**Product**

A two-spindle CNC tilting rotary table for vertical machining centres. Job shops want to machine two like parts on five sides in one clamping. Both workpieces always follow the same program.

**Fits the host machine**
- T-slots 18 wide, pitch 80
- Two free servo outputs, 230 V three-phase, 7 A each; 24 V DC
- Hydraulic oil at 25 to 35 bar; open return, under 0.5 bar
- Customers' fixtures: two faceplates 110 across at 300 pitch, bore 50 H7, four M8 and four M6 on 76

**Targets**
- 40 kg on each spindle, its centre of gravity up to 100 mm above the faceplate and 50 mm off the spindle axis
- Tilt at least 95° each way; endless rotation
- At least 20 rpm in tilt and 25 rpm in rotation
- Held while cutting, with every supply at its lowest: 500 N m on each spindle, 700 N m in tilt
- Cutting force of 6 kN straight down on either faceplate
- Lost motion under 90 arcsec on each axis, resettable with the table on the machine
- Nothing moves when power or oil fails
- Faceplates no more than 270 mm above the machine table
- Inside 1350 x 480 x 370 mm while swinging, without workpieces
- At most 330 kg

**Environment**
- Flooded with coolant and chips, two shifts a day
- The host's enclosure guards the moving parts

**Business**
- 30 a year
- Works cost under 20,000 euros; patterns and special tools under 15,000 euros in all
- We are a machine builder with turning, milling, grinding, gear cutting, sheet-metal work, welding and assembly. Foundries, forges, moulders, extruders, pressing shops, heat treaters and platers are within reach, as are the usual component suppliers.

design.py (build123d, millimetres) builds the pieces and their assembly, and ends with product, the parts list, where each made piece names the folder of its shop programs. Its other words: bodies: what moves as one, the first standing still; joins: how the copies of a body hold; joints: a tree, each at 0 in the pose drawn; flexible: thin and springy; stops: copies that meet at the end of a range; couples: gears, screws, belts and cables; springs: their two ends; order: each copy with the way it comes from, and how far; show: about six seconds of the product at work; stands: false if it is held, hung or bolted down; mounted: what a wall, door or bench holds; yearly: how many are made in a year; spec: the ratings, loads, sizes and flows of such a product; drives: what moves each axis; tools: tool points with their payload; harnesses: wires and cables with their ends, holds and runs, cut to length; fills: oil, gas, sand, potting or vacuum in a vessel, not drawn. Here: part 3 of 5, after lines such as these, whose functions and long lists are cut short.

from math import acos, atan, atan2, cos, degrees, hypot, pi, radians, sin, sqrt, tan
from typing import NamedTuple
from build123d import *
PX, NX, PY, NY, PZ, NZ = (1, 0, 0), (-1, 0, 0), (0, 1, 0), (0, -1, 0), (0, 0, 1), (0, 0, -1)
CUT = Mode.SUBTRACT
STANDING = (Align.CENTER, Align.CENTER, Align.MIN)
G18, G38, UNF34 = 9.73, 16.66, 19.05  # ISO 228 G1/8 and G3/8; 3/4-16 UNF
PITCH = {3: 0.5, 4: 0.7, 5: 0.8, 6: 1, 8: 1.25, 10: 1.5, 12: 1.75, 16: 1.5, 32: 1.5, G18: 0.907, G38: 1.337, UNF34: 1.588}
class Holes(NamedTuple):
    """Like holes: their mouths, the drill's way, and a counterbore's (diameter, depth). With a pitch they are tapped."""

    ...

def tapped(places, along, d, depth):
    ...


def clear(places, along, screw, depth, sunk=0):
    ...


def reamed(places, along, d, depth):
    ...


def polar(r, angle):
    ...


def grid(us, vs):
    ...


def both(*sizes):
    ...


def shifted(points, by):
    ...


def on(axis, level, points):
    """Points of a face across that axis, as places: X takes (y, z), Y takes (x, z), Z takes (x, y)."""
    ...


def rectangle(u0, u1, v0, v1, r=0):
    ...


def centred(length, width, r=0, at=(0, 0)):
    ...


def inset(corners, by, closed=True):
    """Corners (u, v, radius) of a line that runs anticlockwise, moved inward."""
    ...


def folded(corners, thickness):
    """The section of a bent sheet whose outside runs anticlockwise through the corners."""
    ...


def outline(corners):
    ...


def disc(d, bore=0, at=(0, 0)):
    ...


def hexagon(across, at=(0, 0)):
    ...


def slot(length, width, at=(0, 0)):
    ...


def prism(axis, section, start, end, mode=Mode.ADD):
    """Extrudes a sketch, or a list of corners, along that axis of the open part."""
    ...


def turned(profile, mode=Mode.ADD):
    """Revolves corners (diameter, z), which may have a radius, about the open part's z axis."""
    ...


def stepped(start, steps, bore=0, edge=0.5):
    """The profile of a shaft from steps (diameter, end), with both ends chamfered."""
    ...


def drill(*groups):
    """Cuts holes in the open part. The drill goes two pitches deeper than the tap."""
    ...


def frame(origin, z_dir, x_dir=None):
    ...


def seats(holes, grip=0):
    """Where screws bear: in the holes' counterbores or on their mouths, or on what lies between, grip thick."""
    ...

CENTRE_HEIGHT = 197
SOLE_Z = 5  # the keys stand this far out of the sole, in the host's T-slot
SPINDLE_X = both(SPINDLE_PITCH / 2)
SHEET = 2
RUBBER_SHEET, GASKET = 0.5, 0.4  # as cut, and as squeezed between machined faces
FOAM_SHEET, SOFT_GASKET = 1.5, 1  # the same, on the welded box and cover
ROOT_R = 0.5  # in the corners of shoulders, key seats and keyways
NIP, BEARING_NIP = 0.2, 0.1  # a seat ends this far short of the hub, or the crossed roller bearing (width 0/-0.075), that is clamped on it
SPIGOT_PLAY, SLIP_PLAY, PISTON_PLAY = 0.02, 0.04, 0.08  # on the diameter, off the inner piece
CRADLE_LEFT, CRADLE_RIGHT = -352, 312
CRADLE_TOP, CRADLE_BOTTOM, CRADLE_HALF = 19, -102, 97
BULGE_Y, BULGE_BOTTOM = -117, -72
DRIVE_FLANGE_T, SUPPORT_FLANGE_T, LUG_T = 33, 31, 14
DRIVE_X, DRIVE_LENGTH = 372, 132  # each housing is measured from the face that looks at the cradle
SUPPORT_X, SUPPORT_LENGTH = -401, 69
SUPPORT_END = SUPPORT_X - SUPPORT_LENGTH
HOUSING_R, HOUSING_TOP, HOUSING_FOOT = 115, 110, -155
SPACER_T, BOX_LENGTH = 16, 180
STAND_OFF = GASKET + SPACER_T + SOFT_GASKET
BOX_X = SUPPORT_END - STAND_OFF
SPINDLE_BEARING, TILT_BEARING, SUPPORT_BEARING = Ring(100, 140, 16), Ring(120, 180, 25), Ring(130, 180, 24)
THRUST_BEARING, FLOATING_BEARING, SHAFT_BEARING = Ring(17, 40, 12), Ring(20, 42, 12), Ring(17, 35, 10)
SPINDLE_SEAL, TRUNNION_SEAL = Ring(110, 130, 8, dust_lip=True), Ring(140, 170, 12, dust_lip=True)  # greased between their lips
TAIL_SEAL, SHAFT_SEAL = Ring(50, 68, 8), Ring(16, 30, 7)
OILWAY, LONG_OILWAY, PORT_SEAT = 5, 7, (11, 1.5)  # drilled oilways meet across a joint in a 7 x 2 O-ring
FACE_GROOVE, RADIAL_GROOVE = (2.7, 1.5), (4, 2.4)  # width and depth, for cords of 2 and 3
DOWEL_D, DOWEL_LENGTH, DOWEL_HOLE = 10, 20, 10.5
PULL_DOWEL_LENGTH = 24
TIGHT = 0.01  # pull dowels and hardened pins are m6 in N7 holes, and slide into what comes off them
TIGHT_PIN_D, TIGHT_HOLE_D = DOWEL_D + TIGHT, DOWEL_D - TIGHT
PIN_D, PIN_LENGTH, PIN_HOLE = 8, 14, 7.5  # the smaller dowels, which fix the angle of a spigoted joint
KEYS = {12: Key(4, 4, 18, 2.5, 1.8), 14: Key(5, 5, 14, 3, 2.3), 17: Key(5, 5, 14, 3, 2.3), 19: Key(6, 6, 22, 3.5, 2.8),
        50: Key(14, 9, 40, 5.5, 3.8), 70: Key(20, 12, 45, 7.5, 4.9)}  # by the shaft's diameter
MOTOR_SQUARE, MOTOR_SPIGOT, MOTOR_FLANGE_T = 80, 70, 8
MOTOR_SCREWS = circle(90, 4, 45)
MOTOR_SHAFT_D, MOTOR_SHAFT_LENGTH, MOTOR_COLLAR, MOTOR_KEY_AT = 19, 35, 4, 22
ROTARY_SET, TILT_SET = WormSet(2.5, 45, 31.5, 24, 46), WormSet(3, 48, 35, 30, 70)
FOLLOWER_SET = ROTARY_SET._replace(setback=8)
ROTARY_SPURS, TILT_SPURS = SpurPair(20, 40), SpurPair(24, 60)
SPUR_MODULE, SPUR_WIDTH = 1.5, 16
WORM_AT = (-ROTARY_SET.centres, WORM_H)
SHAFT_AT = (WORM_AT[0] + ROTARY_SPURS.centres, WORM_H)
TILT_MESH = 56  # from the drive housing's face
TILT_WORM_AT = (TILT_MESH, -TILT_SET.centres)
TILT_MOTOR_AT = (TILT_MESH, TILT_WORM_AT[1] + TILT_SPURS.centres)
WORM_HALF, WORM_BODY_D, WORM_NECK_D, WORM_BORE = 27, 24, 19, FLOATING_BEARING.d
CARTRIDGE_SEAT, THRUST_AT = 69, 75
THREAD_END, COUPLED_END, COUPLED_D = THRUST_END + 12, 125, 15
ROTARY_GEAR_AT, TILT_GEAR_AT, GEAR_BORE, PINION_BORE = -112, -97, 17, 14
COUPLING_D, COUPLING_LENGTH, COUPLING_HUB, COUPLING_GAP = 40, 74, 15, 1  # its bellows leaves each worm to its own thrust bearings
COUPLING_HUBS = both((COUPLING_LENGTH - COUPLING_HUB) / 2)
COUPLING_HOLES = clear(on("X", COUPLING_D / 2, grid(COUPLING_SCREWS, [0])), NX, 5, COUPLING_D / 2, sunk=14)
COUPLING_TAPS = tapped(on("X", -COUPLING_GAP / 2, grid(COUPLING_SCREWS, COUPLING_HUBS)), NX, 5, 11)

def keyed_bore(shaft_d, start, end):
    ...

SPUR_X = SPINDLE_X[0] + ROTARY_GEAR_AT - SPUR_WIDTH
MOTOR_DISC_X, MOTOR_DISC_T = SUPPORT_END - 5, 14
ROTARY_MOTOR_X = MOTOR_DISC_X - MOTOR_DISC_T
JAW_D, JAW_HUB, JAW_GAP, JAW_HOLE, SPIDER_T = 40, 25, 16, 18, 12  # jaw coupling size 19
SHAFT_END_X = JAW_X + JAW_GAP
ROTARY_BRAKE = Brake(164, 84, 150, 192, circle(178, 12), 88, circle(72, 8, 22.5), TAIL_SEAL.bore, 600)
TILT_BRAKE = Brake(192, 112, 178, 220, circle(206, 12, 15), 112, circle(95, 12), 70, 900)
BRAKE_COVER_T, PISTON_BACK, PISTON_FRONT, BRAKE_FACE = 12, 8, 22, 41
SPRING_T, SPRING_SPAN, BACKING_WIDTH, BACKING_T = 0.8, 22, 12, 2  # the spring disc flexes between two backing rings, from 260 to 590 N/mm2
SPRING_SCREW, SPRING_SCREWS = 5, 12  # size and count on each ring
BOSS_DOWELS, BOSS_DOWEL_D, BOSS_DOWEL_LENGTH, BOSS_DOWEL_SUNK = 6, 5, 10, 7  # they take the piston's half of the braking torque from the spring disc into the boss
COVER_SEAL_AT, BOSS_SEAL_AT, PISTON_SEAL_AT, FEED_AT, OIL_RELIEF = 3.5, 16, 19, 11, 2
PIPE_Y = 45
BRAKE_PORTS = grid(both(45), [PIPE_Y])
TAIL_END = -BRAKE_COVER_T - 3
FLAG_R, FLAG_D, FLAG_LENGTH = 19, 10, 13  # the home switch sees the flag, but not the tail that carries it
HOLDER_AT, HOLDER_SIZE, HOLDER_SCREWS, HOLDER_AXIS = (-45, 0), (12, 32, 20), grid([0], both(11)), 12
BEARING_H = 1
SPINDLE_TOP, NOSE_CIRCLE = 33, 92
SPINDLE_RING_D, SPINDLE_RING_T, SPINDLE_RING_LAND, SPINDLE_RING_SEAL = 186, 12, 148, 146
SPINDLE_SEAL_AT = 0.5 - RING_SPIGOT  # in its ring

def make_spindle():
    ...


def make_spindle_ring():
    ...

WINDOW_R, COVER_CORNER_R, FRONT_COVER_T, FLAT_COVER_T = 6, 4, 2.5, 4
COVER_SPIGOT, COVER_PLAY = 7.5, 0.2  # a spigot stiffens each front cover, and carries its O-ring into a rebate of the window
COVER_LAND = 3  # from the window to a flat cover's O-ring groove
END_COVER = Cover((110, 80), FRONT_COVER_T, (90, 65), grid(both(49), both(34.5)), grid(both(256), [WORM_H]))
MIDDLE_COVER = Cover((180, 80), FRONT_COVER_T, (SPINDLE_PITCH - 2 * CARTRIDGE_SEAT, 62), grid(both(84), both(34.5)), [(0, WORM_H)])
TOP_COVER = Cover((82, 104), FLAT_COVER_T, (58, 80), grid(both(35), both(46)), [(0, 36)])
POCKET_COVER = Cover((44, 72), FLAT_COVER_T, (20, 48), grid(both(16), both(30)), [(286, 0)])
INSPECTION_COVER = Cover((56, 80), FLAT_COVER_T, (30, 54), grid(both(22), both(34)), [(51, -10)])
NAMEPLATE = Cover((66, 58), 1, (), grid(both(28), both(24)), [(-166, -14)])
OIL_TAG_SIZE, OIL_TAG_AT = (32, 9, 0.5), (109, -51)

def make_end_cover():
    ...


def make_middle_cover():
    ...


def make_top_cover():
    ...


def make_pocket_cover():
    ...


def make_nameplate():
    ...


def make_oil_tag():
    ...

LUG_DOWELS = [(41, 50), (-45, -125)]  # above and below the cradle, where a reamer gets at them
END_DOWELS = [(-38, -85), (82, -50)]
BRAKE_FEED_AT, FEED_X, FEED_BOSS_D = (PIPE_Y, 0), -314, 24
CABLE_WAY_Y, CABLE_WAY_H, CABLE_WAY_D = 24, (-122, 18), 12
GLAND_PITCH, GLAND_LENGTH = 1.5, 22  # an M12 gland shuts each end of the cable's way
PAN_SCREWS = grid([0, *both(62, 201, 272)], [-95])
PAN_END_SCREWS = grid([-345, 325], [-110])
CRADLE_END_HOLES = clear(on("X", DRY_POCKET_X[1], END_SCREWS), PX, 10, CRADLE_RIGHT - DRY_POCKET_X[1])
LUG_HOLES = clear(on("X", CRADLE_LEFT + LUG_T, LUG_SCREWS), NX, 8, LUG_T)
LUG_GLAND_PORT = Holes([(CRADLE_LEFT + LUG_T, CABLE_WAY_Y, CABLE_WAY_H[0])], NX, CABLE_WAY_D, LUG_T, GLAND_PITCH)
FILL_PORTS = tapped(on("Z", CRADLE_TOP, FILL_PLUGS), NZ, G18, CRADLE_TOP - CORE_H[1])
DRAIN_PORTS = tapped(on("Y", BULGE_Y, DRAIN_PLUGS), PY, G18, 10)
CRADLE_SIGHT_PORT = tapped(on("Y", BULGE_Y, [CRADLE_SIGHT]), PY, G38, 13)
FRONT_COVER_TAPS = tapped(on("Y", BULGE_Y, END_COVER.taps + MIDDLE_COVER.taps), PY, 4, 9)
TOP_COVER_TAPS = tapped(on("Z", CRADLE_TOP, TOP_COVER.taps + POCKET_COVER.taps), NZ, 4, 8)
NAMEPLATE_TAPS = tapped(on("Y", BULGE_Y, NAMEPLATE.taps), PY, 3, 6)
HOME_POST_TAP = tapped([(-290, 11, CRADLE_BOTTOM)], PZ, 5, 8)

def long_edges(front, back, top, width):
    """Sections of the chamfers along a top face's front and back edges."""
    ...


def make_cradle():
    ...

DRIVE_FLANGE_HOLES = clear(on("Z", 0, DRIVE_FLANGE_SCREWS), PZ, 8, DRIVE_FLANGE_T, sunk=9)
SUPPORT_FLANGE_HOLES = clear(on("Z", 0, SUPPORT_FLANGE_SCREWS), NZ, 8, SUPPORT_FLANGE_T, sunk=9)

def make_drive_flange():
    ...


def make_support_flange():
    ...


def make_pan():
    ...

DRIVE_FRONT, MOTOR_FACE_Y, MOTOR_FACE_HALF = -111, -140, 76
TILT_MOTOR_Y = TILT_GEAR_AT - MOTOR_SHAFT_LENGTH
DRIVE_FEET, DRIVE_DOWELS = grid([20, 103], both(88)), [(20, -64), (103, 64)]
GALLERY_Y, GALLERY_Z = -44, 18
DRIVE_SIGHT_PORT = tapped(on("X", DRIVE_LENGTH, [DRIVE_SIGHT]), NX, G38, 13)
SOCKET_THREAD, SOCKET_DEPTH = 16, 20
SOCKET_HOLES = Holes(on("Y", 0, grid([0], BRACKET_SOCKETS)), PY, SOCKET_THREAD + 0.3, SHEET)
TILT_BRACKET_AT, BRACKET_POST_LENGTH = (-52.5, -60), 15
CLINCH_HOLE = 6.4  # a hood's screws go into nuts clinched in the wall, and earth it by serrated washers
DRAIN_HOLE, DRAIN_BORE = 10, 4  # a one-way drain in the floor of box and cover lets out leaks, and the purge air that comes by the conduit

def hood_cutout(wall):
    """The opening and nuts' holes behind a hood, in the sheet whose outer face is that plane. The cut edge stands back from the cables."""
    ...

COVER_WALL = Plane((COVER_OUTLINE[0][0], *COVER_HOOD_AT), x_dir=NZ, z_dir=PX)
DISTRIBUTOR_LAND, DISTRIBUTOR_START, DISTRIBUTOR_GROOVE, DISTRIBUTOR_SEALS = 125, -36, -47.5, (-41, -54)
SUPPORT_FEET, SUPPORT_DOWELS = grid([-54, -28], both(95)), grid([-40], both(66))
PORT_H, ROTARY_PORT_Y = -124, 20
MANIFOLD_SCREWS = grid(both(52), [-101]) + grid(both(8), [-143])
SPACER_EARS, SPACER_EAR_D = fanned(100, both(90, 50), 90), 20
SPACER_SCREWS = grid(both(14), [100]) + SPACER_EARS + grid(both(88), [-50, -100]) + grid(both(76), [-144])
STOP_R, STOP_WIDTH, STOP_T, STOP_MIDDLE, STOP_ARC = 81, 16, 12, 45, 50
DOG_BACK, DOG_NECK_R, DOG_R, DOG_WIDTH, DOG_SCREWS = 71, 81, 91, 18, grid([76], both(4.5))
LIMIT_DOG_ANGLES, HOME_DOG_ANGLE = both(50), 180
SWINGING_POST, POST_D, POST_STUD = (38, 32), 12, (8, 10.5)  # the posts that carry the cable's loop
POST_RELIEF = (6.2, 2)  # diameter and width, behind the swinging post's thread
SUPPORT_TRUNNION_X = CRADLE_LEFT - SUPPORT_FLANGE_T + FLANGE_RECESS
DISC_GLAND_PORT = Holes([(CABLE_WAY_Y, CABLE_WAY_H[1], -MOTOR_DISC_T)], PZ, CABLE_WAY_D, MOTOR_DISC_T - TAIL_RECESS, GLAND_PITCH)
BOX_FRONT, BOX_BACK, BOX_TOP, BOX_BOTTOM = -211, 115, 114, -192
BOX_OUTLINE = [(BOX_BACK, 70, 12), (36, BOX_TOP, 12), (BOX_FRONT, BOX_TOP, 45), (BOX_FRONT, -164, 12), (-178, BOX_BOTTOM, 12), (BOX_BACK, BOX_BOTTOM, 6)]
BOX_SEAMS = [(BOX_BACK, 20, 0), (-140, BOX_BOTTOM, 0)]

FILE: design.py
BOX_SHELL, BOX_FLOOR = [BOX_SEAMS[0], *BOX_OUTLINE[:5], BOX_SEAMS[1]], [BOX_SEAMS[1], BOX_OUTLINE[5], BOX_SEAMS[0]]
BOX_PLATE_T, LID_RIM = 5, 18
LID_SCREWS = grid([0, -50, -100, -150], [BOX_TOP - 9]) + grid([60, 10, -40, -90, -140], [BOX_BOTTOM + 9])
LID_SCREWS += grid([BOX_FRONT + 9, BOX_BACK - 9], [29, -22, -73, -124]) + [(-198, 83), (-191, -169), (105, -177), (84, 77), (36, 103)]
BOX_WALL = Plane((BOX_FRONT, 19, -71), x_dir=PZ, z_dir=NX)
INLET_H, INLET_Z, INLET_BOSS, ELBOW_HEIGHT, ELBOW_LEG = -36, -117, 22, 23, 22
SPACER_R, SPACER_BOTTOM, SPACER_TAB, SPACER_WINDOW = 101, -160, 48, 180
SPACER_HOLES = clear(on("Z", SPACER_T, SPACER_SCREWS), NZ, 6, SPACER_T)
BOX_SHIM_D = 12  # a shim ring round each screw holds the wall's foam gasket to its squeeze, and the box and its switches rigid
MANIFOLD_HALF, MANIFOLD_H, MANIFOLD_LENGTH = 62, (-149, -95), 65
VALVE_H = -113
VALVES, PRESSURE_SWITCHES, WORK_PORTS = grid(both(20), [VALVE_H]), grid(both(44), [-135]), grid(both(32), [PORT_H])
VALVE_CAVITY = [(17.5, 19), (15.9, 33), (14.3, 44)]  # size 08, three-way: diameter and depth behind the 3/4-16 thread
VALVE_MOUTH, VALVE_LEAD_IN = (20.6, 2.5), 30  # the seat of the valve's outer O-ring, and the slope that leads the others into their steps
PRESSURE_PORT = tapped([(-MANIFOLD_HALF, VALVE_H, 29 - MANIFOLD_LENGTH)], PX, G18, 10)
RETURN_PORT = tapped([(MANIFOLD_HALF, VALVE_H, 16 - MANIFOLD_LENGTH)], NX, G18, 10)
MANIFOLD_HOLES = clear(on("Z", -MANIFOLD_LENGTH, MANIFOLD_SCREWS), PZ, 6, MANIFOLD_LENGTH)
RETURN_D, GROMMET_HOLE = 18, 24
BOX_DRAIN = Holes([(40, BOX_BOTTOM, -BOX_LENGTH / 2)], PY, DRAIN_HOLE, SHEET)
SWITCH_TIP, SWITCH_LENGTH = -DOG_R - 1, 40
SWITCH_BLOCK_Y, SWITCH_BLOCK_HALF, SWITCH_BLOCK_HEIGHT = (-118, -106), 38, 45
SWITCH_BLOCK_SCREWS = grid([sum(SWITCH_BLOCK_Y) / 2], both(31))
TILT_SWITCHES = [*grid(both(19), [-19]), (0, -36)]  # h and z on the block: two limits, then home
SWITCH_TAPS = Holes(on("X", SWITCH_BLOCK_Y[0], TILT_SWITCHES), PX, 8, SWITCH_BLOCK_Y[1] - SWITCH_BLOCK_Y[0], pitch=1)
SWITCH_BLOCK_OUTLINE = rectangle(*SWITCH_BLOCK_Y, *both(SWITCH_BLOCK_HALF))
SWITCH_BLOCK_HOLES = clear(on("Z", 0, SWITCH_BLOCK_SCREWS), NZ, 5, SWITCH_BLOCK_HEIGHT)
FIXED_POST, SHORT_POSTS, EARTH_POINT = (-78, 90), [(-106, -155), (-135, -60), (-8, -168)], (-160, 70)
POST_LENGTH, LOOP_POST_LENGTH, SHORT_POST_LENGTH, HOME_POST_LENGTH = 147, 159, 40, 15
BOX_WALL_HOLES = clear(on("Z", -BOX_PLATE_T, SPACER_SCREWS), PZ, 6, BOX_PLATE_T)
BOX_BRACKET_AT, STRIP_AT, STRIP_SCREWS = (-145, 20), (-188, 0), grid([0], both(58))
STRIP_SIZE, STRIP_EAR = (22, 104, 16), 3  # the terminal strip for valves and switches
BOX_WALL_TAPS = tapped(on("Z", -BOX_PLATE_T, SWITCH_BLOCK_SCREWS + shifted(STRIP_SCREWS, STRIP_AT)), PZ, 5, BOX_PLATE_T)
POST_HOLE = Holes(on("Z", -BOX_PLATE_T, [FIXED_POST]), PZ, POST_STUD[0] + 0.3, BOX_PLATE_T)
TOMMY_HOLE = Holes([(POST_D / 2, 0, POST_LENGTH - 20)], NX, 4, POST_D)  # to screw the swinging post in by
LID_TAPS = tapped(on("Z", 0, LID_SCREWS), PZ, 5, BOX_PLATE_T)
INLET_PORT = tapped([(0, 0, 0)], PZ, G18, INLET_BOSS)
MANIFOLD_OUTLINE = rectangle(*both(MANIFOLD_HALF), *MANIFOLD_H)
MANIFOLD_CAVITIES = [
    Holes(on("Z", -MANIFOLD_LENGTH, VALVES), PZ, *VALVE_CAVITY[0]),
    *[reamed(on("Z", -MANIFOLD_LENGTH, VALVES), PZ, d, depth) for d, depth in VALVE_CAVITY[1:]],
    Holes(on("Z", -MANIFOLD_LENGTH, VALVES), PZ, UNF34, 14, PITCH[UNF34], VALVE_MOUTH),
    tapped(on("Z", -MANIFOLD_LENGTH, PRESSURE_SWITCHES), PZ, G18, 10),
]
WORK_RECESSES = Holes(on("Z", 0, WORK_PORTS), NZ, 39, 5, counterbore=(44, PORT_SEAT[1]))  # each joins a valve, its switch and its line
WORK_OILWAYS = Holes(on("Z", 0, VALVES + PRESSURE_SWITCHES), NZ, OILWAY, MANIFOLD_LENGTH - 10)
CROSS_DRILLINGS = [Holes(port.places, port.along, LONG_OILWAY, MANIFOLD_HALF + VALVES[1][0] - 4) for port in (PRESSURE_PORT, RETURN_PORT)]


def spacer_window():
    with BuildSketch() as window:
        Circle(SPACER_WINDOW / 2)
        add(outline(rectangle(-MANIFOLD_HALF - 3, MANIFOLD_HALF + 3, MANIFOLD_H[0] - 3, 0, 6)))
    return window.sketch


def spacer_plate(thickness):
    with BuildPart() as spacer:
        with BuildSketch() as rim:
            Circle(SPACER_R)
            add(outline([(-SPACER_R, SPACER_BOTTOM, 10), (SPACER_R, SPACER_BOTTOM, 10), (SPACER_R, 0), (-SPACER_R, 0)]))
            add(outline(rectangle(-SPACER_TAB / 2, SPACER_TAB / 2, 0, HOUSING_TOP)))
            with Locations(*SPACER_EARS):
                Circle(SPACER_EAR_D / 2)
            fillet([corner for corner in rim.vertices() if hypot(corner.X, corner.Y) < SPACER_R + 1], 5)
        extrude(amount=thickness)
        prism("Z", spacer_window(), 0, thickness, CUT)
        drill(SPACER_HOLES)
    return spacer.part


def make_box_spacer():
    return spacer_plate(SPACER_T)


def make_spacer_gasket():
    return spacer_plate(RUBBER_SHEET)


def make_box_gasket():
    with BuildPart() as gasket:
        add(spacer_plate(FOAM_SHEET))
        drill(SPACER_HOLES._replace(d=BOX_SHIM_D))
    return gasket.part


def make_box_wall():
    with BuildPart() as wall:
        prism("Z", inset(BOX_OUTLINE, SHEET), -BOX_PLATE_T, 0)
        prism("Z", spacer_window(), -BOX_PLATE_T, 0, CUT)
        drill(BOX_WALL_HOLES, BOX_WALL_TAPS, POST_HOLE)
    return wall.part


def make_box_shell():
    with BuildPart() as shell:
        prism("Z", folded(BOX_SHELL, SHEET), -BOX_LENGTH, 0)
        hood_cutout(BOX_WALL)
        drill(Holes([(BOX_FRONT, INLET_H, INLET_Z)], PX, 18, SHEET))
    return shell.part


def make_box_floor():
    with BuildPart() as floor:
        prism("Z", folded(BOX_FLOOR, SHEET), -BOX_LENGTH, 0)
        drill(Holes([(BOX_BACK, VALVE_H, RETURN_PORT.places[0][2] + STAND_OFF)], NX, GROMMET_HOLE, SHEET), BOX_DRAIN)
    return floor.part


def make_box_frame():
    with BuildPart() as rim:
        prism("Z", inset(BOX_OUTLINE, SHEET), 0, BOX_PLATE_T)
        prism("Z", inset(BOX_OUTLINE, LID_RIM), 0, BOX_PLATE_T, CUT)
        drill(LID_TAPS)
    return rim.part


def make_box_lid():
    with BuildPart() as lid:
        prism("Z", BOX_OUTLINE, 0, SHEET)
        drill(clear(on("Z", 0, LID_SCREWS), PZ, 5, SHEET))
    return lid.part


def make_lid_gasket():
    with BuildPart() as gasket:
        prism("Z", BOX_OUTLINE, 0, FOAM_SHEET)
        prism("Z", inset(BOX_OUTLINE, LID_RIM), 0, FOAM_SHEET, CUT)
        drill(clear(on("Z", 0, LID_SCREWS), PZ, 5, FOAM_SHEET))
    return gasket.part


def make_inlet_boss():
    with BuildPart() as boss:
        turned(stepped(0, [(17.8, SHEET), (24, INLET_BOSS)], edge=0.3))
        drill(INLET_PORT)
    return boss.part


def make_manifold():
    with BuildPart() as block:
        prism("Z", MANIFOLD_OUTLINE, -MANIFOLD_LENGTH, 0)
        drill(*MANIFOLD_CAVITIES, MANIFOLD_HOLES, WORK_RECESSES, WORK_OILWAYS, PRESSURE_PORT, RETURN_PORT, *CROSS_DRILLINGS)
        for d, depth in VALVE_CAVITY[:-1]:
            with Locations(*on("Z", depth - MANIFOLD_LENGTH, VALVES)):
                Cone(d / 2, d / 2 - 1, 1 / tan(radians(VALVE_LEAD_IN)), align=STANDING, mode=CUT)
    return block.part


def post_tap(length):
    return tapped([(0, 0, length)], NZ, 5, 9)


def post_profile(stud_end, length):
    return stepped(stud_end, [(POST_STUD[0], 0), (POST_D, length)])


def make_cable_post():
    with BuildPart() as post:
        turned(post_profile(-POST_STUD[1], POST_LENGTH))
        prism("Z", disc(POST_D, POST_RELIEF[0]), -POST_RELIEF[1], 0, CUT)
        drill(post_tap(POST_LENGTH), TOMMY_HOLE)
    return post.part


def make_loop_post():
    with BuildPart() as post:
        turned(post_profile(-BOX_PLATE_T, LOOP_POST_LENGTH))
        drill(post_tap(LOOP_POST_LENGTH))
    return post.part


def make_switch_block():
    with BuildPart() as block:
        prism("Z", SWITCH_BLOCK_OUTLINE, -SWITCH_BLOCK_HEIGHT, 0)
        drill(SWITCH_TAPS, SWITCH_BLOCK_HOLES)
    return block.part


# ---------------------------------------------------------------- Oil pipes, 6 x 1, brazed into banjo eyes

PIPE_D, PIPE_BORE, PIPE_BEND_R = 6, 4, 15
BANJO_HEIGHT, BANJO_SOCKET = 14, 10
BANJO_X = [FEED_X, *[x + port[0] for x in SPINDLE_X for port in BRAKE_PORTS]]  # the last port takes the bleed plug
INLET_EYE = Vector(BOX_X + INLET_Z, BOX_FRONT + INLET_BOSS, INLET_H)
MANIFOLD_EYE = Vector(SUPPORT_END + PRESSURE_PORT.places[0][2], -MANIFOLD_HALF, VALVE_H)


def straight_pipe(span):
    with BuildPart() as pipe:
        prism("X", disc(PIPE_D, PIPE_BORE), BANJO_SOCKET, span - BANJO_SOCKET)
    return pipe.part


def make_feed_pipe():
    return straight_pipe(BANJO_X[1] - BANJO_X[0])


def make_link_pipe():
    return straight_pipe(BANJO_X[3] - BANJO_X[2])


def supply_route():
    x, y, z = MANIFOLD_EYE - INLET_EYE - Vector(0, BANJO_HEIGHT, 0)
    return [(0, 0, -BANJO_SOCKET), (0, 0, z), (x / 2, 0, z), (x / 2, y, z), (x - BANJO_SOCKET, y, z)]


def make_supply_pipe():
    with BuildPart() as pipe:
        with BuildLine():
            FilletPolyline(supply_route(), radius=PIPE_BEND_R)
        with BuildSketch(Plane.XY.offset(-BANJO_SOCKET)):
            Circle(PIPE_D / 2)
            Circle(PIPE_BORE / 2, mode=CUT)
        sweep()
    return pipe.part


# ---------------------------------------------------------------- Base

BASE_END, BASE_HALF, BASE_T, WAIST_X = 510, 132, 31, (-372, -346)
PAD_Z, PAD_EDGES = CENTRE_HEIGHT + HOUSING_FOOT, (-389, 348)
HOLD_DOWN = grid([-350, -312, -175, 0, 175, 322], both(80))  # over T-slots at a pitch of 80, reached with the cradle tilted; clamp blocks on the ledges need no power
CLAMP_TAPS = grid([-110, -35, 40], both(120))
LIFTING_HOLES, PAD_FRONT_HOLE = grid([-278, 252], [15]), (-429, 33)
KEY_WIDTH, KEY_SIZE, KEY_SUNK, KEY_X = 18, (40, 10), 6.5, (-420, 440)  # 18 h7 for a DIN 650 T-slot
KEYWAY_DEPTH = KEY_SIZE[1] - SOLE_Z
FOOT_SCREWS = shifted(SUPPORT_FEET, (SUPPORT_X, 0)) + shifted(DRIVE_FEET, (DRIVE_X, 0))
FOOT_DOWELS = shifted(SUPPORT_DOWELS, (SUPPORT_X, 0)) + shifted(DRIVE_DOWELS, (DRIVE_X, 0))
FOOT_DOWEL_Z = PAD_Z + DOWEL_LENGTH / 2 - PULL_DOWEL_LENGTH
GALLERY_PORTS = grid([SUPPORT_X + DISTRIBUTOR_GROOVE, DRIVE_X + DRIVE_LENGTH - FEED_AT], [GALLERY_Y])
FOOT_HOLES = clear(on("Z", 0, FOOT_SCREWS), PZ, 12, PAD_Z, sunk=14)
GALLERY_PLUG_PORT = tapped([(BASE_END, GALLERY_Y, GALLERY_Z)], NX, G18, 10)
GALLERY = Holes(GALLERY_PLUG_PORT.places, NX, 8, BASE_END - GALLERY_PORTS[0][0] + 4)
BASE_FRONT = [(SUPPORT_END, -HOUSING_R, 0), (WAIST_X[0], -HOUSING_R, 25), (WAIST_X[1], -BASE_HALF, 5), (BASE_END, -BASE_HALF, 5)]
BASE_OUTLINE = BASE_FRONT + [(x, -y, r) for x, y, r in BASE_FRONT[::-1]]
BASE_WELL = rectangle(*PAD_EDGES, BASE_T, 2 * PAD_Z, 5)
BASE_EDGES, BASE_EDGES_X = long_edges(-BASE_HALF, BASE_HALF, BASE_T, 2), (WAIST_X[0], PAD_EDGES[1] - 5)
BASE_KEYWAY = rectangle(*both(KEY_WIDTH / 2), 0, KEYWAY_DEPTH)
KEY_OUTLINE, KEY_EDGE = centred(KEY_SIZE[0], KEY_WIDTH - 0.01), 0.5
KEY_HOLE = clear([(0, 0, -KEY_SIZE[1])], PZ, 6, KEY_SIZE[1], sunk=KEY_SUNK)
KEY_TAPS = tapped(on("Z", KEYWAY_DEPTH, grid(KEY_X, [0])), PZ, 6, 15)
BASE_HOLES = [
    FOOT_HOLES, GALLERY_PLUG_PORT, KEY_TAPS,
    clear(on("Z", BASE_T, HOLD_DOWN), NZ, 12, BASE_T, sunk=13),
    tapped(on("Z", BASE_T, CLAMP_TAPS), NZ, 6, 12),
    tapped(on("Y", -BASE_HALF, LIFTING_HOLES), PY, 12, 18),
    tapped(on("Y", BASE_HALF, LIFTING_HOLES), NY, 12, 18),
    tapped(on("Y", -HOUSING_R, [PAD_FRONT_HOLE]), PY, 8, 7),
    Holes(on("Z", 0, FOOT_DOWELS), PZ, TIGHT_HOLE_D, PAD_Z, counterbore=(DOWEL_D + 2, FOOT_DOWEL_Z), ream=True),
    Holes(on("Z", PAD_Z, GALLERY_PORTS), NZ, OILWAY, PAD_Z - GALLERY_Z, counterbore=PORT_SEAT),
]


def make_base():
    with BuildPart() as base:
        prism("Z", BASE_OUTLINE, 0, PAD_Z)
        prism("Y", BASE_WELL, -BASE_HALF, BASE_HALF, CUT)
        for edge in BASE_EDGES:
            prism("X", edge, *BASE_EDGES_X, CUT)
        prism("X", BASE_KEYWAY, SUPPORT_END, BASE_END, CUT)
        drill(*BASE_HOLES, GALLERY)
    return base.part


def make_base_key():
    with BuildPart() as key:
        prism("Z", KEY_OUTLINE, -KEY_SIZE[1], 0)
        chamfer(key.edges().filter_by(Plane.XY), KEY_EDGE)
        drill(KEY_HOLE)
    return key.part


# ---------------------------------------------------------------- Bought parts

CAP_HEADS = {4: (7, 3), 5: (8.5, 4), 6: (10, 5), 8: (13, 6), 10: (16, 8), 12: (18, 10)}  # ISO 4762: head, socket
BUTTON_HEADS = {3: (5.7, 2), 4: (7.6, 2.5), 5: (9.5, 3), 6: (10.5, 4)}  # ISO 7380


def cap_screw(d, length):
    head, socket = CAP_HEADS[d]
    with BuildPart() as screw:
        turned(stepped(-length, [(d, 0), (head, d)], edge=d / 10))
        prism("Z", hexagon(socket), 0.45 * d, d, CUT)
    return screw.part


def button_screw(d, length):
    (head, socket), height = BUTTON_HEADS[d], 0.55 * d
    with BuildPart() as screw:
        with BuildSketch(Plane.XZ):
            with BuildLine():
                rim, crown = (head / 2, 0.15 * height), (0.62 * socket, height)
                Polyline(crown, (0, height), (0, -length), (0.4 * d, -length), (d / 2, 0.1 * d - length), (d / 2, 0), (head / 2, 0), rim)
                RadiusArc(crown, rim, 0.6 * head)
            make_face()
        revolve()
        prism("Z", hexagon(socket), 0.4 * height, height, CUT)
    return screw.part


def hex_bolt(d, length):
    with BuildPart() as bolt:
        turned(stepped(-length, [(d, 1)], edge=d / 10))
        prism("Z", hexagon(1.6 * d), 0, 0.7 * d)
    return bolt.part


def socket_plug(d, length):
    with BuildPart() as plug:
        turned(stepped(-length, [(d, 0)], edge=0.4))
        prism("Z", hexagon(round(d) / 2), -length / 2, 0, CUT)
    return plug.part


def dowel(d=DOWEL_D, length=DOWEL_LENGTH):
    with BuildPart() as pin:
        turned(stepped(0, [(d, length)], edge=round(d) / 10))
    return pin.part


def pull_dowel():
    with BuildPart() as pin:
        turned(stepped(0, [(TIGHT_PIN_D, PULL_DOWEL_LENGTH)], edge=1))
        drill(tapped([(0, 0, 0)], PZ, 6, 10))
    return pin.part


def plain_ring(d, bore, width):
    with BuildPart() as ring:
        prism("Z", disc(d, bore), 0, width)
    return ring.part


def race(d, bore, width):
    with BuildPart() as ring:
        prism("Z", disc(d, bore), 0, width)
        chamfer(ring.edges().filter_by(GeomType.CIRCLE), 0.6)
    return ring.part


def bearing_rings(bearing, share=0.32):
    """Inner and outer ring; the inner one takes that share of the section."""
    between = bearing.bore + share * (bearing.d - bearing.bore)
    return race(between, bearing.bore, bearing.width), race(bearing.d, between + 0.6, bearing.width)


def lip_seal(seal):
    """Its open side is at z = 0."""
    bore, d, w, dust_lip = seal
    back = [(bore, w), (bore, w - 0.5), (bore + 1, w - 1.5)] if dust_lip else [(bore + 1, w)]
    with BuildPart() as ring:
        turned([(d, 0), (d, w), *back, (bore + 1, 0.5 * w), (bore, 0.35 * w), (bore, 0.25 * w), (bore + 2, 0.1 * w),
                (bore + 5, 0.1 * w), (bore + 5, w - 2), (d - 4, w - 2), (d - 4, 0)])
    return ring.part


def o_ring(bore, cord):
    with BuildPart() as ring:
        Torus((bore + cord) / 2, cord / 2)
    return ring.part


def window_o_ring(cover, land):
    """An O-ring of 2 as it lies round a window, that far outside it."""
    line = cover.rim(land + 1)
    with BuildPart() as ring:
        with BuildSketch(Plane.XZ), Locations((line[1][0], 0)):
            Circle(1)
        sweep(path=outline(line).wire())
    return ring.part


def circlip(groove, d, thickness):
    with BuildPart() as clip:
        prism("Z", disc(d, groove), 0, thickness)
        prism("Z", rectangle(0, d, -d / 16, d / 16), 0, thickness, CUT)
    return clip.part


def parallel_key(shaft_d):
    """It lies in its seat on +x of a shaft along z."""
    width, height, length, in_shaft, _ = KEYS[shaft_d]
    with BuildPart() as key:
        prism("X", slot(length, width), shaft_d / 2 - in_shaft, shaft_d / 2 - in_shaft + height)
        chamfer(key.edges().filter_by(Plane.YZ), ROOT_R)
    return key.part


def locknut():
    with BuildPart() as nut:
        turned(stepped(0, [(24, 1), (30, 10)], THRUST_BEARING.bore, 0.3))
        with BuildSketch(), PolarLocations(15, 4):
            Rectangle(4, 4)
        extrude(amount=10, mode=CUT)
    return nut.part


def thin_nut():
    with BuildPart() as nut:
        prism("Z", hexagon(13), 0, 4)
        prism("Z", disc(8), 0, 4, CUT)
    return nut.part


def spacer_stud(length):
    with BuildPart() as stud:
        prism("Z", hexagon(8), 0, length)
        prism("Z", disc(5), -6, 0)
        drill(post_tap(length))
    return stud.part


def weld_stud(length):
    with BuildPart() as stud:
        prism("Z", disc(10), 0, length)
        drill(post_tap(length))
    return stud.part


CLIP_REACH, CLIP_WALL, CLIP_WIDTH, LOOP_CLIP, SIGNAL_CLIP, VALVE_CLIP, LEAD_CLIP = 13, 1.2, 10, 12, 7, 4.5, 3.8


def cable_clip(bore):
    """A P-clip whose tab lies on z = 0 and whose eye lies along y."""
    eye = (CLIP_REACH, bore / 2 + CLIP_WALL)
    with BuildPart() as clip:
        prism("Y", rectangle(-CLIP_WIDTH / 2, CLIP_REACH, 0, 2 * CLIP_WALL), *both(CLIP_WIDTH / 2))
        prism("Y", disc(bore + 2 * CLIP_WALL, at=eye), *both(CLIP_WIDTH / 2))
        prism("Y", disc(bore, at=eye), *both(CLIP_WIDTH / 2), CUT)
        drill(clear([(0, 0, 0)], PZ, 5, 2 * CLIP_WALL))
    return clip.part


def cable_gland():
    with BuildPart() as gland:
        turned(stepped(-8, [(CABLE_WAY_D, 5.5), (14.5, GLAND_LENGTH)], LEAD_CLIP, 1))
        prism("Z", hexagon(15), 0, 3.5)
        prism("Z", hexagon(15), 5.5, 16)
        prism("Z", disc(7), -8, 16, CUT)
    return gland.part


def bore_cap():
    with BuildPart() as cap:
        prism("Z", disc(WORM_BORE), -7, 0)
        prism("Z", disc(WORM_BORE - 5), -7, -2, CUT)
    return cap.part


def motor_case(length):
    """Its face is at z = 0; the power and encoder leads leave two low boxes on +y."""
    half = MOTOR_SQUARE / 2
    with BuildPart() as case:
        prism("Z", centred(MOTOR_SQUARE, MOTOR_SQUARE, 11), -length, 0)
        for corner in grid(both(half), both(half)):
            prism("Z", centred(29, 29, 6, corner), -length, -MOTOR_FLANGE_T, CUT)
        prism("Z", disc(MOTOR_SPIGOT - SPIGOT_PLAY), 0, 3)
        prism("Y", rectangle(-22, -4, -40, -14, 2), half, half + 12)
        prism("Y", rectangle(4, 22, 18 - length, 42 - length, 2), half, half + 12)
        drill(clear(on("Z", 0, MOTOR_SCREWS), NZ, 6, MOTOR_FLANGE_T), Holes([(0, 0, 3)], NZ, 25.1, 33))
    return case.part


def motor_shaft():
    key = Pos(0, 0, MOTOR_KEY_AT) * parallel_key(MOTOR_SHAFT_D)
    with BuildPart() as shaft:
        turned(stepped(-29.9, [(25, MOTOR_COLLAR), (MOTOR_SHAFT_D, MOTOR_SHAFT_LENGTH)]))
        add(key)
        drill(tapped([(0, 0, MOTOR_SHAFT_LENGTH)], NZ, 6, 14))
    return shaft.part


def sectors(start, width, n):
    return [[(0, 0), polar(JAW_D, a - width / 2), polar(JAW_D, a + width / 2)] for a in (start + 360 * k / n for k in range(n))]


def jaw_hub(bore, first_jaw, set_screw=False):
    with BuildPart() as hub:
        prism("Z", disc(JAW_D), -JAW_HUB, JAW_GAP - 2)
        prism("Z", disc(JAW_HOLE + 6), 0, JAW_GAP, CUT)
        for gap in sectors(first_jaw + 60, 84, 3):
            prism("Z", gap, 0, JAW_GAP, CUT)
        keyed_bore(bore, -JAW_HUB, 0)
        if set_screw:
            drill(tapped([(JAW_D / 2, 0, -JAW_HUB / 2)], NX, 5, 9))
    return hub.part


def spider():
    with BuildPart() as star:
        prism("Z", disc(JAW_D, JAW_HOLE), 0, SPIDER_T)
        for gap in sectors(0, 36, 6):
            prism("Z", gap, 0, SPIDER_T, CUT)
        prism("Z", disc(JAW_HOLE + 5, JAW_HOLE), (SPIDER_T - JAW_GAP) / 2, (SPIDER_T + JAW_GAP) / 2)
    return star.part

def bellows_coupling():
    """The half hubs lie on -x, so that it goes onto both worms from the side; they are clamped once the spindles stand in step."""
    end, free = COUPLING_LENGTH / 2, COUPLING_LENGTH / 2 - COUPLING_HUB
    with BuildPart() as coupling:
        prism("Z", disc(COUPLING_D, COUPLED_D), -end, end)
        split(bisect_by=Plane.YZ.offset(-COUPLING_GAP / 2), keep=Keep.BOTTOM)
        prism("Z", disc(COUPLING_D), -free, free)
        prism("Z", disc(COUPLING_D - 12), -free, free, CUT)
        for fold in (0, *both(6, 12)):
            prism("Z", disc(COUPLING_D, COUPLING_D - 9), fold - 1.5, fold + 1.5, CUT)
        drill(COUPLING_TAPS)
    return coupling.part


def coupling_cap():
    with BuildPart() as cap:
        prism("Z", disc(COUPLING_D, COUPLED_D), *both(COUPLING_HUB / 2 - 0.5))
        split(bisect_by=Plane.YZ.offset(COUPLING_GAP / 2))
        drill(COUPLING_HOLES)
    return cap.part


def proximity_switch():
    with BuildPart() as switch:
        turned(stepped(-SWITCH_LENGTH, [(8, 0)], edge=0.3))
    return switch.part


def solenoid_valve():
    with BuildPart() as valve:
        turned(stepped(-42, [(14.2, -32), (13, -25), (15.8, -20), (14, -10), (UNF34, 0), (20, 8), (36, 48), (19, 53)]))
        prism("Z", hexagon(22), 0, 8)
    return valve.part


def pressure_switch():
    with BuildPart() as switch:
        turned(stepped(-8, [(G18, 0), (16, 8), (20, 42)]))
        prism("Z", hexagon(19), 0, 8)
    return switch.part


def sight_glass():
    with BuildPart() as body:
        turned(stepped(-9, [(G38, 0), (25, 2)], 12))
        prism("Z", hexagon(21), 2, 6)
        prism("Z", disc(15), 2, 6, CUT)
    return body.part


def filler_plug():
    with BuildPart() as plug:
        turned(stepped(-9, [(G38, 0), (25, 2)]))
        prism("Z", hexagon(21), 2, 6)
        prism("Z", disc(15), 5, 6, CUT)
    return plug.part


def banjo_eye():
    middle = (0, BANJO_HEIGHT / 2)
    with BuildPart() as eye:
        prism("Z", disc(17), 0, BANJO_HEIGHT)
        prism("X", disc(9, at=middle), 0, BANJO_SOCKET + 8)
        prism("Z", disc(G18 + 0.1), 0, BANJO_HEIGHT, CUT)
        prism("Z", disc(13), 4, BANJO_HEIGHT - 4, CUT)
        drill(Holes(on("X", BANJO_SOCKET + 8, [middle]), NX, PIPE_BORE, BANJO_SOCKET + 8, counterbore=(PIPE_D + 0.1, 8)))
    return eye.part


def banjo_bolt():
    with BuildPart() as bolt:
        prism("Z", disc(G18), -BANJO_HEIGHT - 8, 0)
        prism("Z", hexagon(14), 0, 6)
        drill(Holes([(0, 0, -BANJO_HEIGHT - 8)], PZ, OILWAY, 18), Holes([(-G18, 0, -BANJO_HEIGHT / 2)], PX, PIPE_BORE, 2 * G18))
    return bolt.part


def inlet_elbow():
    """Its stud is along -z and its tube nut looks along -y."""
    leg = (0, ELBOW_HEIGHT)
    with BuildPart() as elbow:
        turned(stepped(-8, [(G18, 0), (12, 18)]))
        prism("Z", hexagon(16), 0, 7)
        prism("Y", centred(14, 14, 3, leg), -9, 8)
        prism("Y", disc(12, at=leg), -ELBOW_LEG, -9)
        prism("Y", hexagon(15, leg), 1 - ELBOW_LEG, -11)
        drill(Holes([(0, 0, -8)], PZ, PIPE_BORE, ELBOW_HEIGHT + 8), Holes(on("Y", -ELBOW_LEG, [leg]), PY, PIPE_D, ELBOW_LEG + 3))
    return elbow.part


def return_adapter():
    length = BOX_BACK - MANIFOLD_HALF + 4
    with BuildPart() as adapter:
        turned(stepped(-8, [(G18, 0), (RETURN_D, length + 1)]))
        prism("Z", hexagon(19), length, length + 8)
        drill(tapped([(0, 0, length + 8)], NZ, G18, 10), Holes([(0, 0, -8)], PZ, OILWAY, length + 16))
    return adapter.part


def grommet(hole, bore):
    with BuildPart() as ring:
        turned(stepped(-SHEET - 2, [(hole + 5, -SHEET), (hole, 0), (hole + 5, 2)], bore))
    return ring.part


def clinch_nut():
    with BuildPart() as nut:
        prism("Z", disc(CLINCH_HOLE, 5), -0.9, 0)
        prism("Z", disc(8.7, 5), 0, 2)
    return nut.part


def panel_socket():
    """An M12 male socket. Its nut bears on z = 0, and the shell behind the panel clamps the cable's screen all round."""
    with BuildPart() as socket:
        turned(stepped(-SOCKET_DEPTH, [(15, -SHEET), (SOCKET_THREAD, 5), (12, 15)]))
        prism("Z", hexagon(18), -SHEET - 4, -SHEET)
        prism("Z", disc(8.2), 6, 15, CUT)
    return socket.part


def socket_nut():
    with BuildPart() as nut:
        prism("Z", hexagon(19), 0, 3)
        prism("Z", disc(SOCKET_THREAD), 0, 3, CUT)
    return nut.part


def terminal_strip():
    width, length, height = STRIP_SIZE
    with BuildPart() as strip:
        prism("Z", centred(width, length), 0, height)
        prism("Z", slot(length + 24, 12), 0, STRIP_EAR)
        drill(clear(on("Z", 0, STRIP_SCREWS), PZ, 5, STRIP_EAR))
    return strip.part


# ---------------------------------------------------------------- Places in the product


def spot(x, y, h):
    return [x, y, SOLE_Z + CENTRE_HEIGHT + h]


def level(x, y, h):
    return Pos(*spot(x, y, h))


def rightward(x, at=(0, 0)):
    return frame(spot(x, *at), PX, PY)


def forward(y, at):
    return frame(spot(at[0], y, at[1]), NY, PX)


def up(z):
    return Pos(0, 0, z)


OVER = Rot(180, 0, 0)
BASE, AXIS, DRIVE, SUPPORT = up(SOLE_Z), level(0, 0, 0), level(DRIVE_X, 0, 0), level(SUPPORT_X, 0, 0)
SPINDLES = [level(x, 0, 0) for x in SPINDLE_X]
SPINDLE_RINGS, FACEPLATES, ROTARY_BRAKES = ([s * up(h) for s in SPINDLES] for h in (CRADLE_TOP, SPINDLE_TOP, CRADLE_BOTTOM))
MESH_X = DRIVE_X + TILT_MESH
TILT_BRAKE_AT = rightward(DRIVE_X + DRIVE_LENGTH) * OVER
BRAKES = [*[(at, ROTARY_BRAKE) for at in ROTARY_BRAKES], (TILT_BRAKE_AT, TILT_BRAKE)]
INNER_BACKING, OUTER_BACKING = (up(PISTON_FRONT + SPRING_T) * Rot(0, 0, angle) for angle in (0, 180 / SPRING_SCREWS))
TRUNNION_RINGS = [rightward(DRIVE_X) * OVER, rightward(SUPPORT_X)]
SLIPPERS = [rightward(SUPPORT_X + x) for x in DISTRIBUTOR_SEALS]
WORMS = [*[rightward(x, WORM_AT) for x in SPINDLE_X], frame(spot(MESH_X, 0, TILT_WORM_AT[1]), PY, PZ)]
WORM_SETS = [ROTARY_SET, FOLLOWER_SET, TILT_SET]
CARTRIDGES = [at * up(-gearing.setback) * Rot(0, 0, angle) for at, gearing, angle in zip(WORMS, WORM_SETS, (0, 90, 90))]
FLOATING = [at * up(-gearing.floating - FLOATING_BEARING.width) for at, gearing in zip(WORMS, WORM_SETS)]
THRUSTS = [at * up(THRUST_AT + k * THRUST_BEARING.width) for at in CARTRIDGES for k in (0, 1)]
GEARS = [WORMS[0] * up(ROTARY_GEAR_AT) * OVER, WORMS[2] * up(TILT_GEAR_AT) * OVER]
COUPLING = frame(spot(0, *WORM_AT), PX, NY)
COUPLING_CAPS = [COUPLING * up(z) for z in COUPLING_HUBS]
SHAFT = rightward(0, SHAFT_AT) * Rot(0, 0, 180 / ROTARY_SPURS.pinion)
SHAFT_ENDS = [SHAFT * up(SPUR_X + SPUR_WIDTH), SHAFT * up(SHAFT_END_X) * OVER]
MOTORS = [frame(spot(ROTARY_MOTOR_X, *SHAFT_AT), PX, NZ), frame(spot(MESH_X, TILT_MOTOR_Y, TILT_MOTOR_AT[1]), PY, PZ)]
TILT_ROTOR = MOTORS[1] * Rot(0, 0, 180 / TILT_SPURS.pinion)
GEAR_ENDS = [*[at * up(SPUR_WIDTH) for at in GEARS], MOTORS[1] * up(MOTOR_SHAFT_LENGTH + NIP)]
DOGS = [rightward(ROTARY_MOTOR_X) * Rot(0, 0, a) for a in (*LIMIT_DOG_ANGLES, HOME_DOG_ANGLE)]
BOX, MANIFOLD, STOP = rightward(BOX_X), rightward(SUPPORT_END), rightward(SUPPORT_END) * Rot(0, 0, STOP_MIDDLE)
SWITCH_BLOCK, LID = BOX * up(-BOX_PLATE_T), BOX * up(-BOX_LENGTH - SOFT_GASKET - SHEET)
MOTOR_COVER = forward(MOTOR_FACE_Y - SOFT_GASKET, (MESH_X, 0))
HOODS = [BOX * BOX_WALL.location, MOTOR_COVER * COVER_WALL.location]
BRACKETS = [SWITCH_BLOCK * frame((*BOX_BRACKET_AT, -SHORT_POST_LENGTH), NZ, NX),
            forward(TILT_MOTOR_Y - BRACKET_POST_LENGTH, (MESH_X, 0)) * frame((*TILT_BRACKET_AT, 0), PZ, NX)]
POWER_SOCKETS, ENCODER_SOCKETS = ([at * seats(SOCKET_HOLES)[k] for at, k in zip(BRACKETS, holes)] for holes in ((1, 0), (0, 1)))
STRIP = SWITCH_BLOCK * frame((*STRIP_AT, 0), NZ, NX)
INLET = forward(BOX_FRONT, (INLET_EYE.X, INLET_H))
HOLDER = ROTARY_BRAKES[0] * Pos(*HOLDER_AT, -BRAKE_COVER_T)
FLAG = ROTARY_BRAKES[0] * Pos(-FLAG_R, 0, TAIL_END) * OVER
HOLDER_REACH = -HOLDER_AT[0] - TAIL_SEAL.bore / 2
SWITCHES = [*[SWITCH_BLOCK * frame((SWITCH_TIP, *at), PX, PY) for at in TILT_SWITCHES], HOLDER * frame((HOLDER_REACH, 0, -HOLDER_AXIS), PX, PY)]
SWITCH_GRIPS = [SWITCH_TIP - SWITCH_BLOCK_Y[0]] * len(TILT_SWITCHES) + [HOLDER_REACH + HOLDER_SIZE[0] / 2]
UNDERSIDE_PORTS = [level(x, PIPE_Y, CRADLE_BOTTOM - BRAKE_COVER_T) * OVER * Rot(0, 0, 180 * k) for k, x in enumerate(BANJO_X)]
BANJOS = [*UNDERSIDE_PORTS[:4], AXIS * frame(INLET_EYE, PY, NZ), AXIS * frame(MANIFOLD_EYE, NY, NX)]
RETURN = MANIFOLD * seats(RETURN_PORT)[0]
SIGHT_GLASSES = [AXIS * seats(CRADLE_SIGHT_PORT)[0], DRIVE * seats(DRIVE_SIGHT_PORT)[0]]
POSTS = [rightward(ROTARY_MOTOR_X, SWINGING_POST) * OVER, *[SWITCH_BLOCK * Pos(*at) * OVER for at in (FIXED_POST, *SHORT_POSTS)],
         level(*HOME_POST_TAP.places[0]) * OVER]
POST_LENGTHS = [POST_LENGTH, LOOP_POST_LENGTH] + 3 * [SHORT_POST_LENGTH] + [HOME_POST_LENGTH]
CLIPS = [post * up(length) * Rot(0, 0, angle) for post, length, angle in zip(POSTS, POST_LENGTHS, (180, 90, 90, 180, 90, -90))]
GLANDS = [AXIS * seats(LUG_GLAND_PORT)[0], rightward(MOTOR_DISC_X) * seats(DISC_GLAND_PORT)[0]]
EARTH_STUD_LENGTH, LOCK_WASHER_T, LUG_EYE_T = 12, 0.6, 0.8
EARTH_STUDS = [SWITCH_BLOCK * Pos(*EARTH_POINT) * OVER, HOODS[1] * Pos(55, 0, -SHEET) * OVER]
EARTHS = [stud * up(EARTH_STUD_LENGTH) for stud in EARTH_STUDS]
END_WINDOWS, MIDDLE_WINDOW = [forward(BULGE_Y, at) for at in END_COVER.places], forward(BULGE_Y, MIDDLE_COVER.places[0])
TOP_WINDOW, POCKET_WINDOW = (level(*cover.places[0], CRADLE_TOP) for cover in (TOP_COVER, POCKET_COVER))
INSPECTION_WINDOW, WORM_WELL = DRIVE * Pos(*INSPECTION_COVER.places[0], HOUSING_TOP), WORMS[2] * up(HOUSING_R)
SQUEEZED = FACE_GROOVE[1] / 2

if __name__ == "__main__":
    def each(places, piece, within=Location()):
        return [at * within * piece for at in places]

    def screws(frames, holes, piece, grip=0):
        return [at * seat * piece for at in frames for seat in seats(holes, grip)]

    spindle_inner, spindle_outer = bearing_rings(SPINDLE_BEARING, 0.48)
    tilt_inner, tilt_outer = bearing_rings(TILT_BEARING, 0.48)
    support_inner, support_outer = bearing_rings(SUPPORT_BEARING)
    thrust_inner, thrust_outer = bearing_rings(THRUST_BEARING, 0.42)
    floating_inner, floating_outer = bearing_rings(FLOATING_BEARING)
    shaft_inner, shaft_outer = bearing_rings(SHAFT_BEARING)
    plug, pin, small_pin, port_ring = socket_plug(G18, 8), dowel(), dowel(PIN_D, PIN_LENGTH), o_ring(7, 2)
    lock_washer, boss_dowel = plain_ring(10, 5.3, LOCK_WASHER_T), dowel(BOSS_DOWEL_D + TIGHT, BOSS_DOWEL_LENGTH)
    cover_screw, wheel_screw, pan_screw, spring_screw = button_screw(4, 10), cap_screw(8, 80), button_screw(5, 10), button_screw(SPRING_SCREW, 8)
    assembly = Compound(children=[
        BASE * make_base(),  # Base-1
        *each([BASE * Pos(x, 0, KEYWAY_DEPTH) for x in KEY_X], make_base_key()),  # Base key
        *screws([BASE], KEY_TAPS, cap_screw(6, 16), KEY_SIZE[1] - KEY_SUNK),  # Base key screw
        *screws([BASE], FOOT_HOLES, cap_screw(12, 45)),  # Foot screw
        *each([BASE * Pos(*at, FOOT_DOWEL_Z) for at in FOOT_DOWELS], pull_dowel()),  # Foot dowel
        *each([BASE * Pos(*at, PAD_Z - SQUEEZED) for at in GALLERY_PORTS], port_ring),  # Gallery O-ring
        BASE * seats(GALLERY_PLUG_PORT)[0] * plug,  # Gallery plug-1

        AXIS * make_cradle(),  # Cradle-1
        rightward(CRADLE_RIGHT) * make_drive_flange(),  # Drive flange-1
        rightward(CRADLE_LEFT) * make_support_flange(),  # Support flange-1
        *screws([rightward(CRADLE_RIGHT)], DRIVE_FLANGE_HOLES, cap_screw(8, 35)),  # Drive flange screw
        *screws([rightward(CRADLE_LEFT)], SUPPORT_FLANGE_HOLES, cap_screw(8, 30)),  # Support flange screw
        *screws([AXIS], CRADLE_END_HOLES, cap_screw(10, 35)),  # Cradle end screw
        *screws([AXIS], LUG_HOLES, cap_screw(8, 30)),  # Lug screw
        *each([rightward(CRADLE_LEFT + LUG_T, at) for at in LUG_DOWELS], pull_dowel(), OVER),  # Lug dowel
        *each([rightward(CRADLE_RIGHT - DOWEL_LENGTH / 2, at) for at in END_DOWELS], pin),  # Cradle end dowel
        *each([rightward(x + side * SQUEEZED, BRAKE_FEED_AT) for x, side in ((CRADLE_LEFT, 1), (SUPPORT_TRUNNION_X, -1))], port_ring),  # Feed O-ring
        *each([rightward(CRADLE_LEFT + 1, WORM_AT) * OVER, rightward(CRADLE_RIGHT - 1, WORM_AT)], bore_cap()),  # Bore cap
        AXIS * make_pan(),  # Pan-1
        *[frame(spot(x, side * (CRADLE_HALF + SHEET), h), (0, side, 0)) * pan_screw for side in (-1, 1) for x, h in PAN_SCREWS + PAN_END_SCREWS],  # Pan screw
        *each(END_WINDOWS, make_end_cover()),  # End cover
        *each(END_WINDOWS, window_o_ring(END_COVER, -COVER_PLAY), up(-SQUEEZED)),  # End cover O-ring
        MIDDLE_WINDOW * make_middle_cover(),  # Middle cover-1
        MIDDLE_WINDOW * up(-SQUEEZED) * window_o_ring(MIDDLE_COVER, -COVER_PLAY),  # Middle cover O-ring-1
        *screws([AXIS], FRONT_COVER_TAPS, cover_screw, FRONT_COVER_T),  # Front cover screw
        TOP_WINDOW * make_top_cover(),  # Top cover-1
        TOP_WINDOW * up(SQUEEZED) * window_o_ring(TOP_COVER, COVER_LAND),  # Top cover O-ring-1
        POCKET_WINDOW * make_pocket_cover(),  # Pocket cover-1
        POCKET_WINDOW * up(SQUEEZED) * window_o_ring(POCKET_COVER, COVER_LAND),  # Pocket cover O-ring-1
        *screws([AXIS], TOP_COVER_TAPS, cover_screw, FLAT_COVER_T),  # Top cover screw
        forward(BULGE_Y, NAMEPLATE.places[0]) * make_nameplate(),  # Nameplate-1
        *screws([AXIS], NAMEPLATE_TAPS, button_screw(3, 6), NAMEPLATE.thickness),  # Nameplate screw
        forward(BULGE_Y, OIL_TAG_AT) * make_oil_tag(),  # Oil tag-1
        *screws([AXIS], FILL_PORTS, plug),  # Cradle fill plug
        *screws([AXIS], DRAIN_PORTS, plug),  # Cradle drain plug
        *each(SIGHT_GLASSES, sight_glass()),  # Sight glass
        *each(SIGHT_GLASSES, plain_ring(15, 0, 3), up(2)),  # Sight glass pane

        *each(SPINDLES, make_spindle()),  # Spindle
        *each(SPINDLES, spindle_inner, up(BEARING_H)),  # Spindle bearing inner
        *each(SPINDLES, spindle_outer, up(BEARING_H)),  # Spindle bearing outer
        *each(SPINDLE_RINGS, make_spindle_ring()),  # Spindle ring
        *each(SPINDLE_RINGS, lip_seal(SPINDLE_SEAL), up(SPINDLE_SEAL_AT)),  # Spindle seal
        *each(SPINDLE_RINGS, o_ring(SPINDLE_RING_SEAL, 2), up(SQUEEZED)),  # Spindle ring O-ring
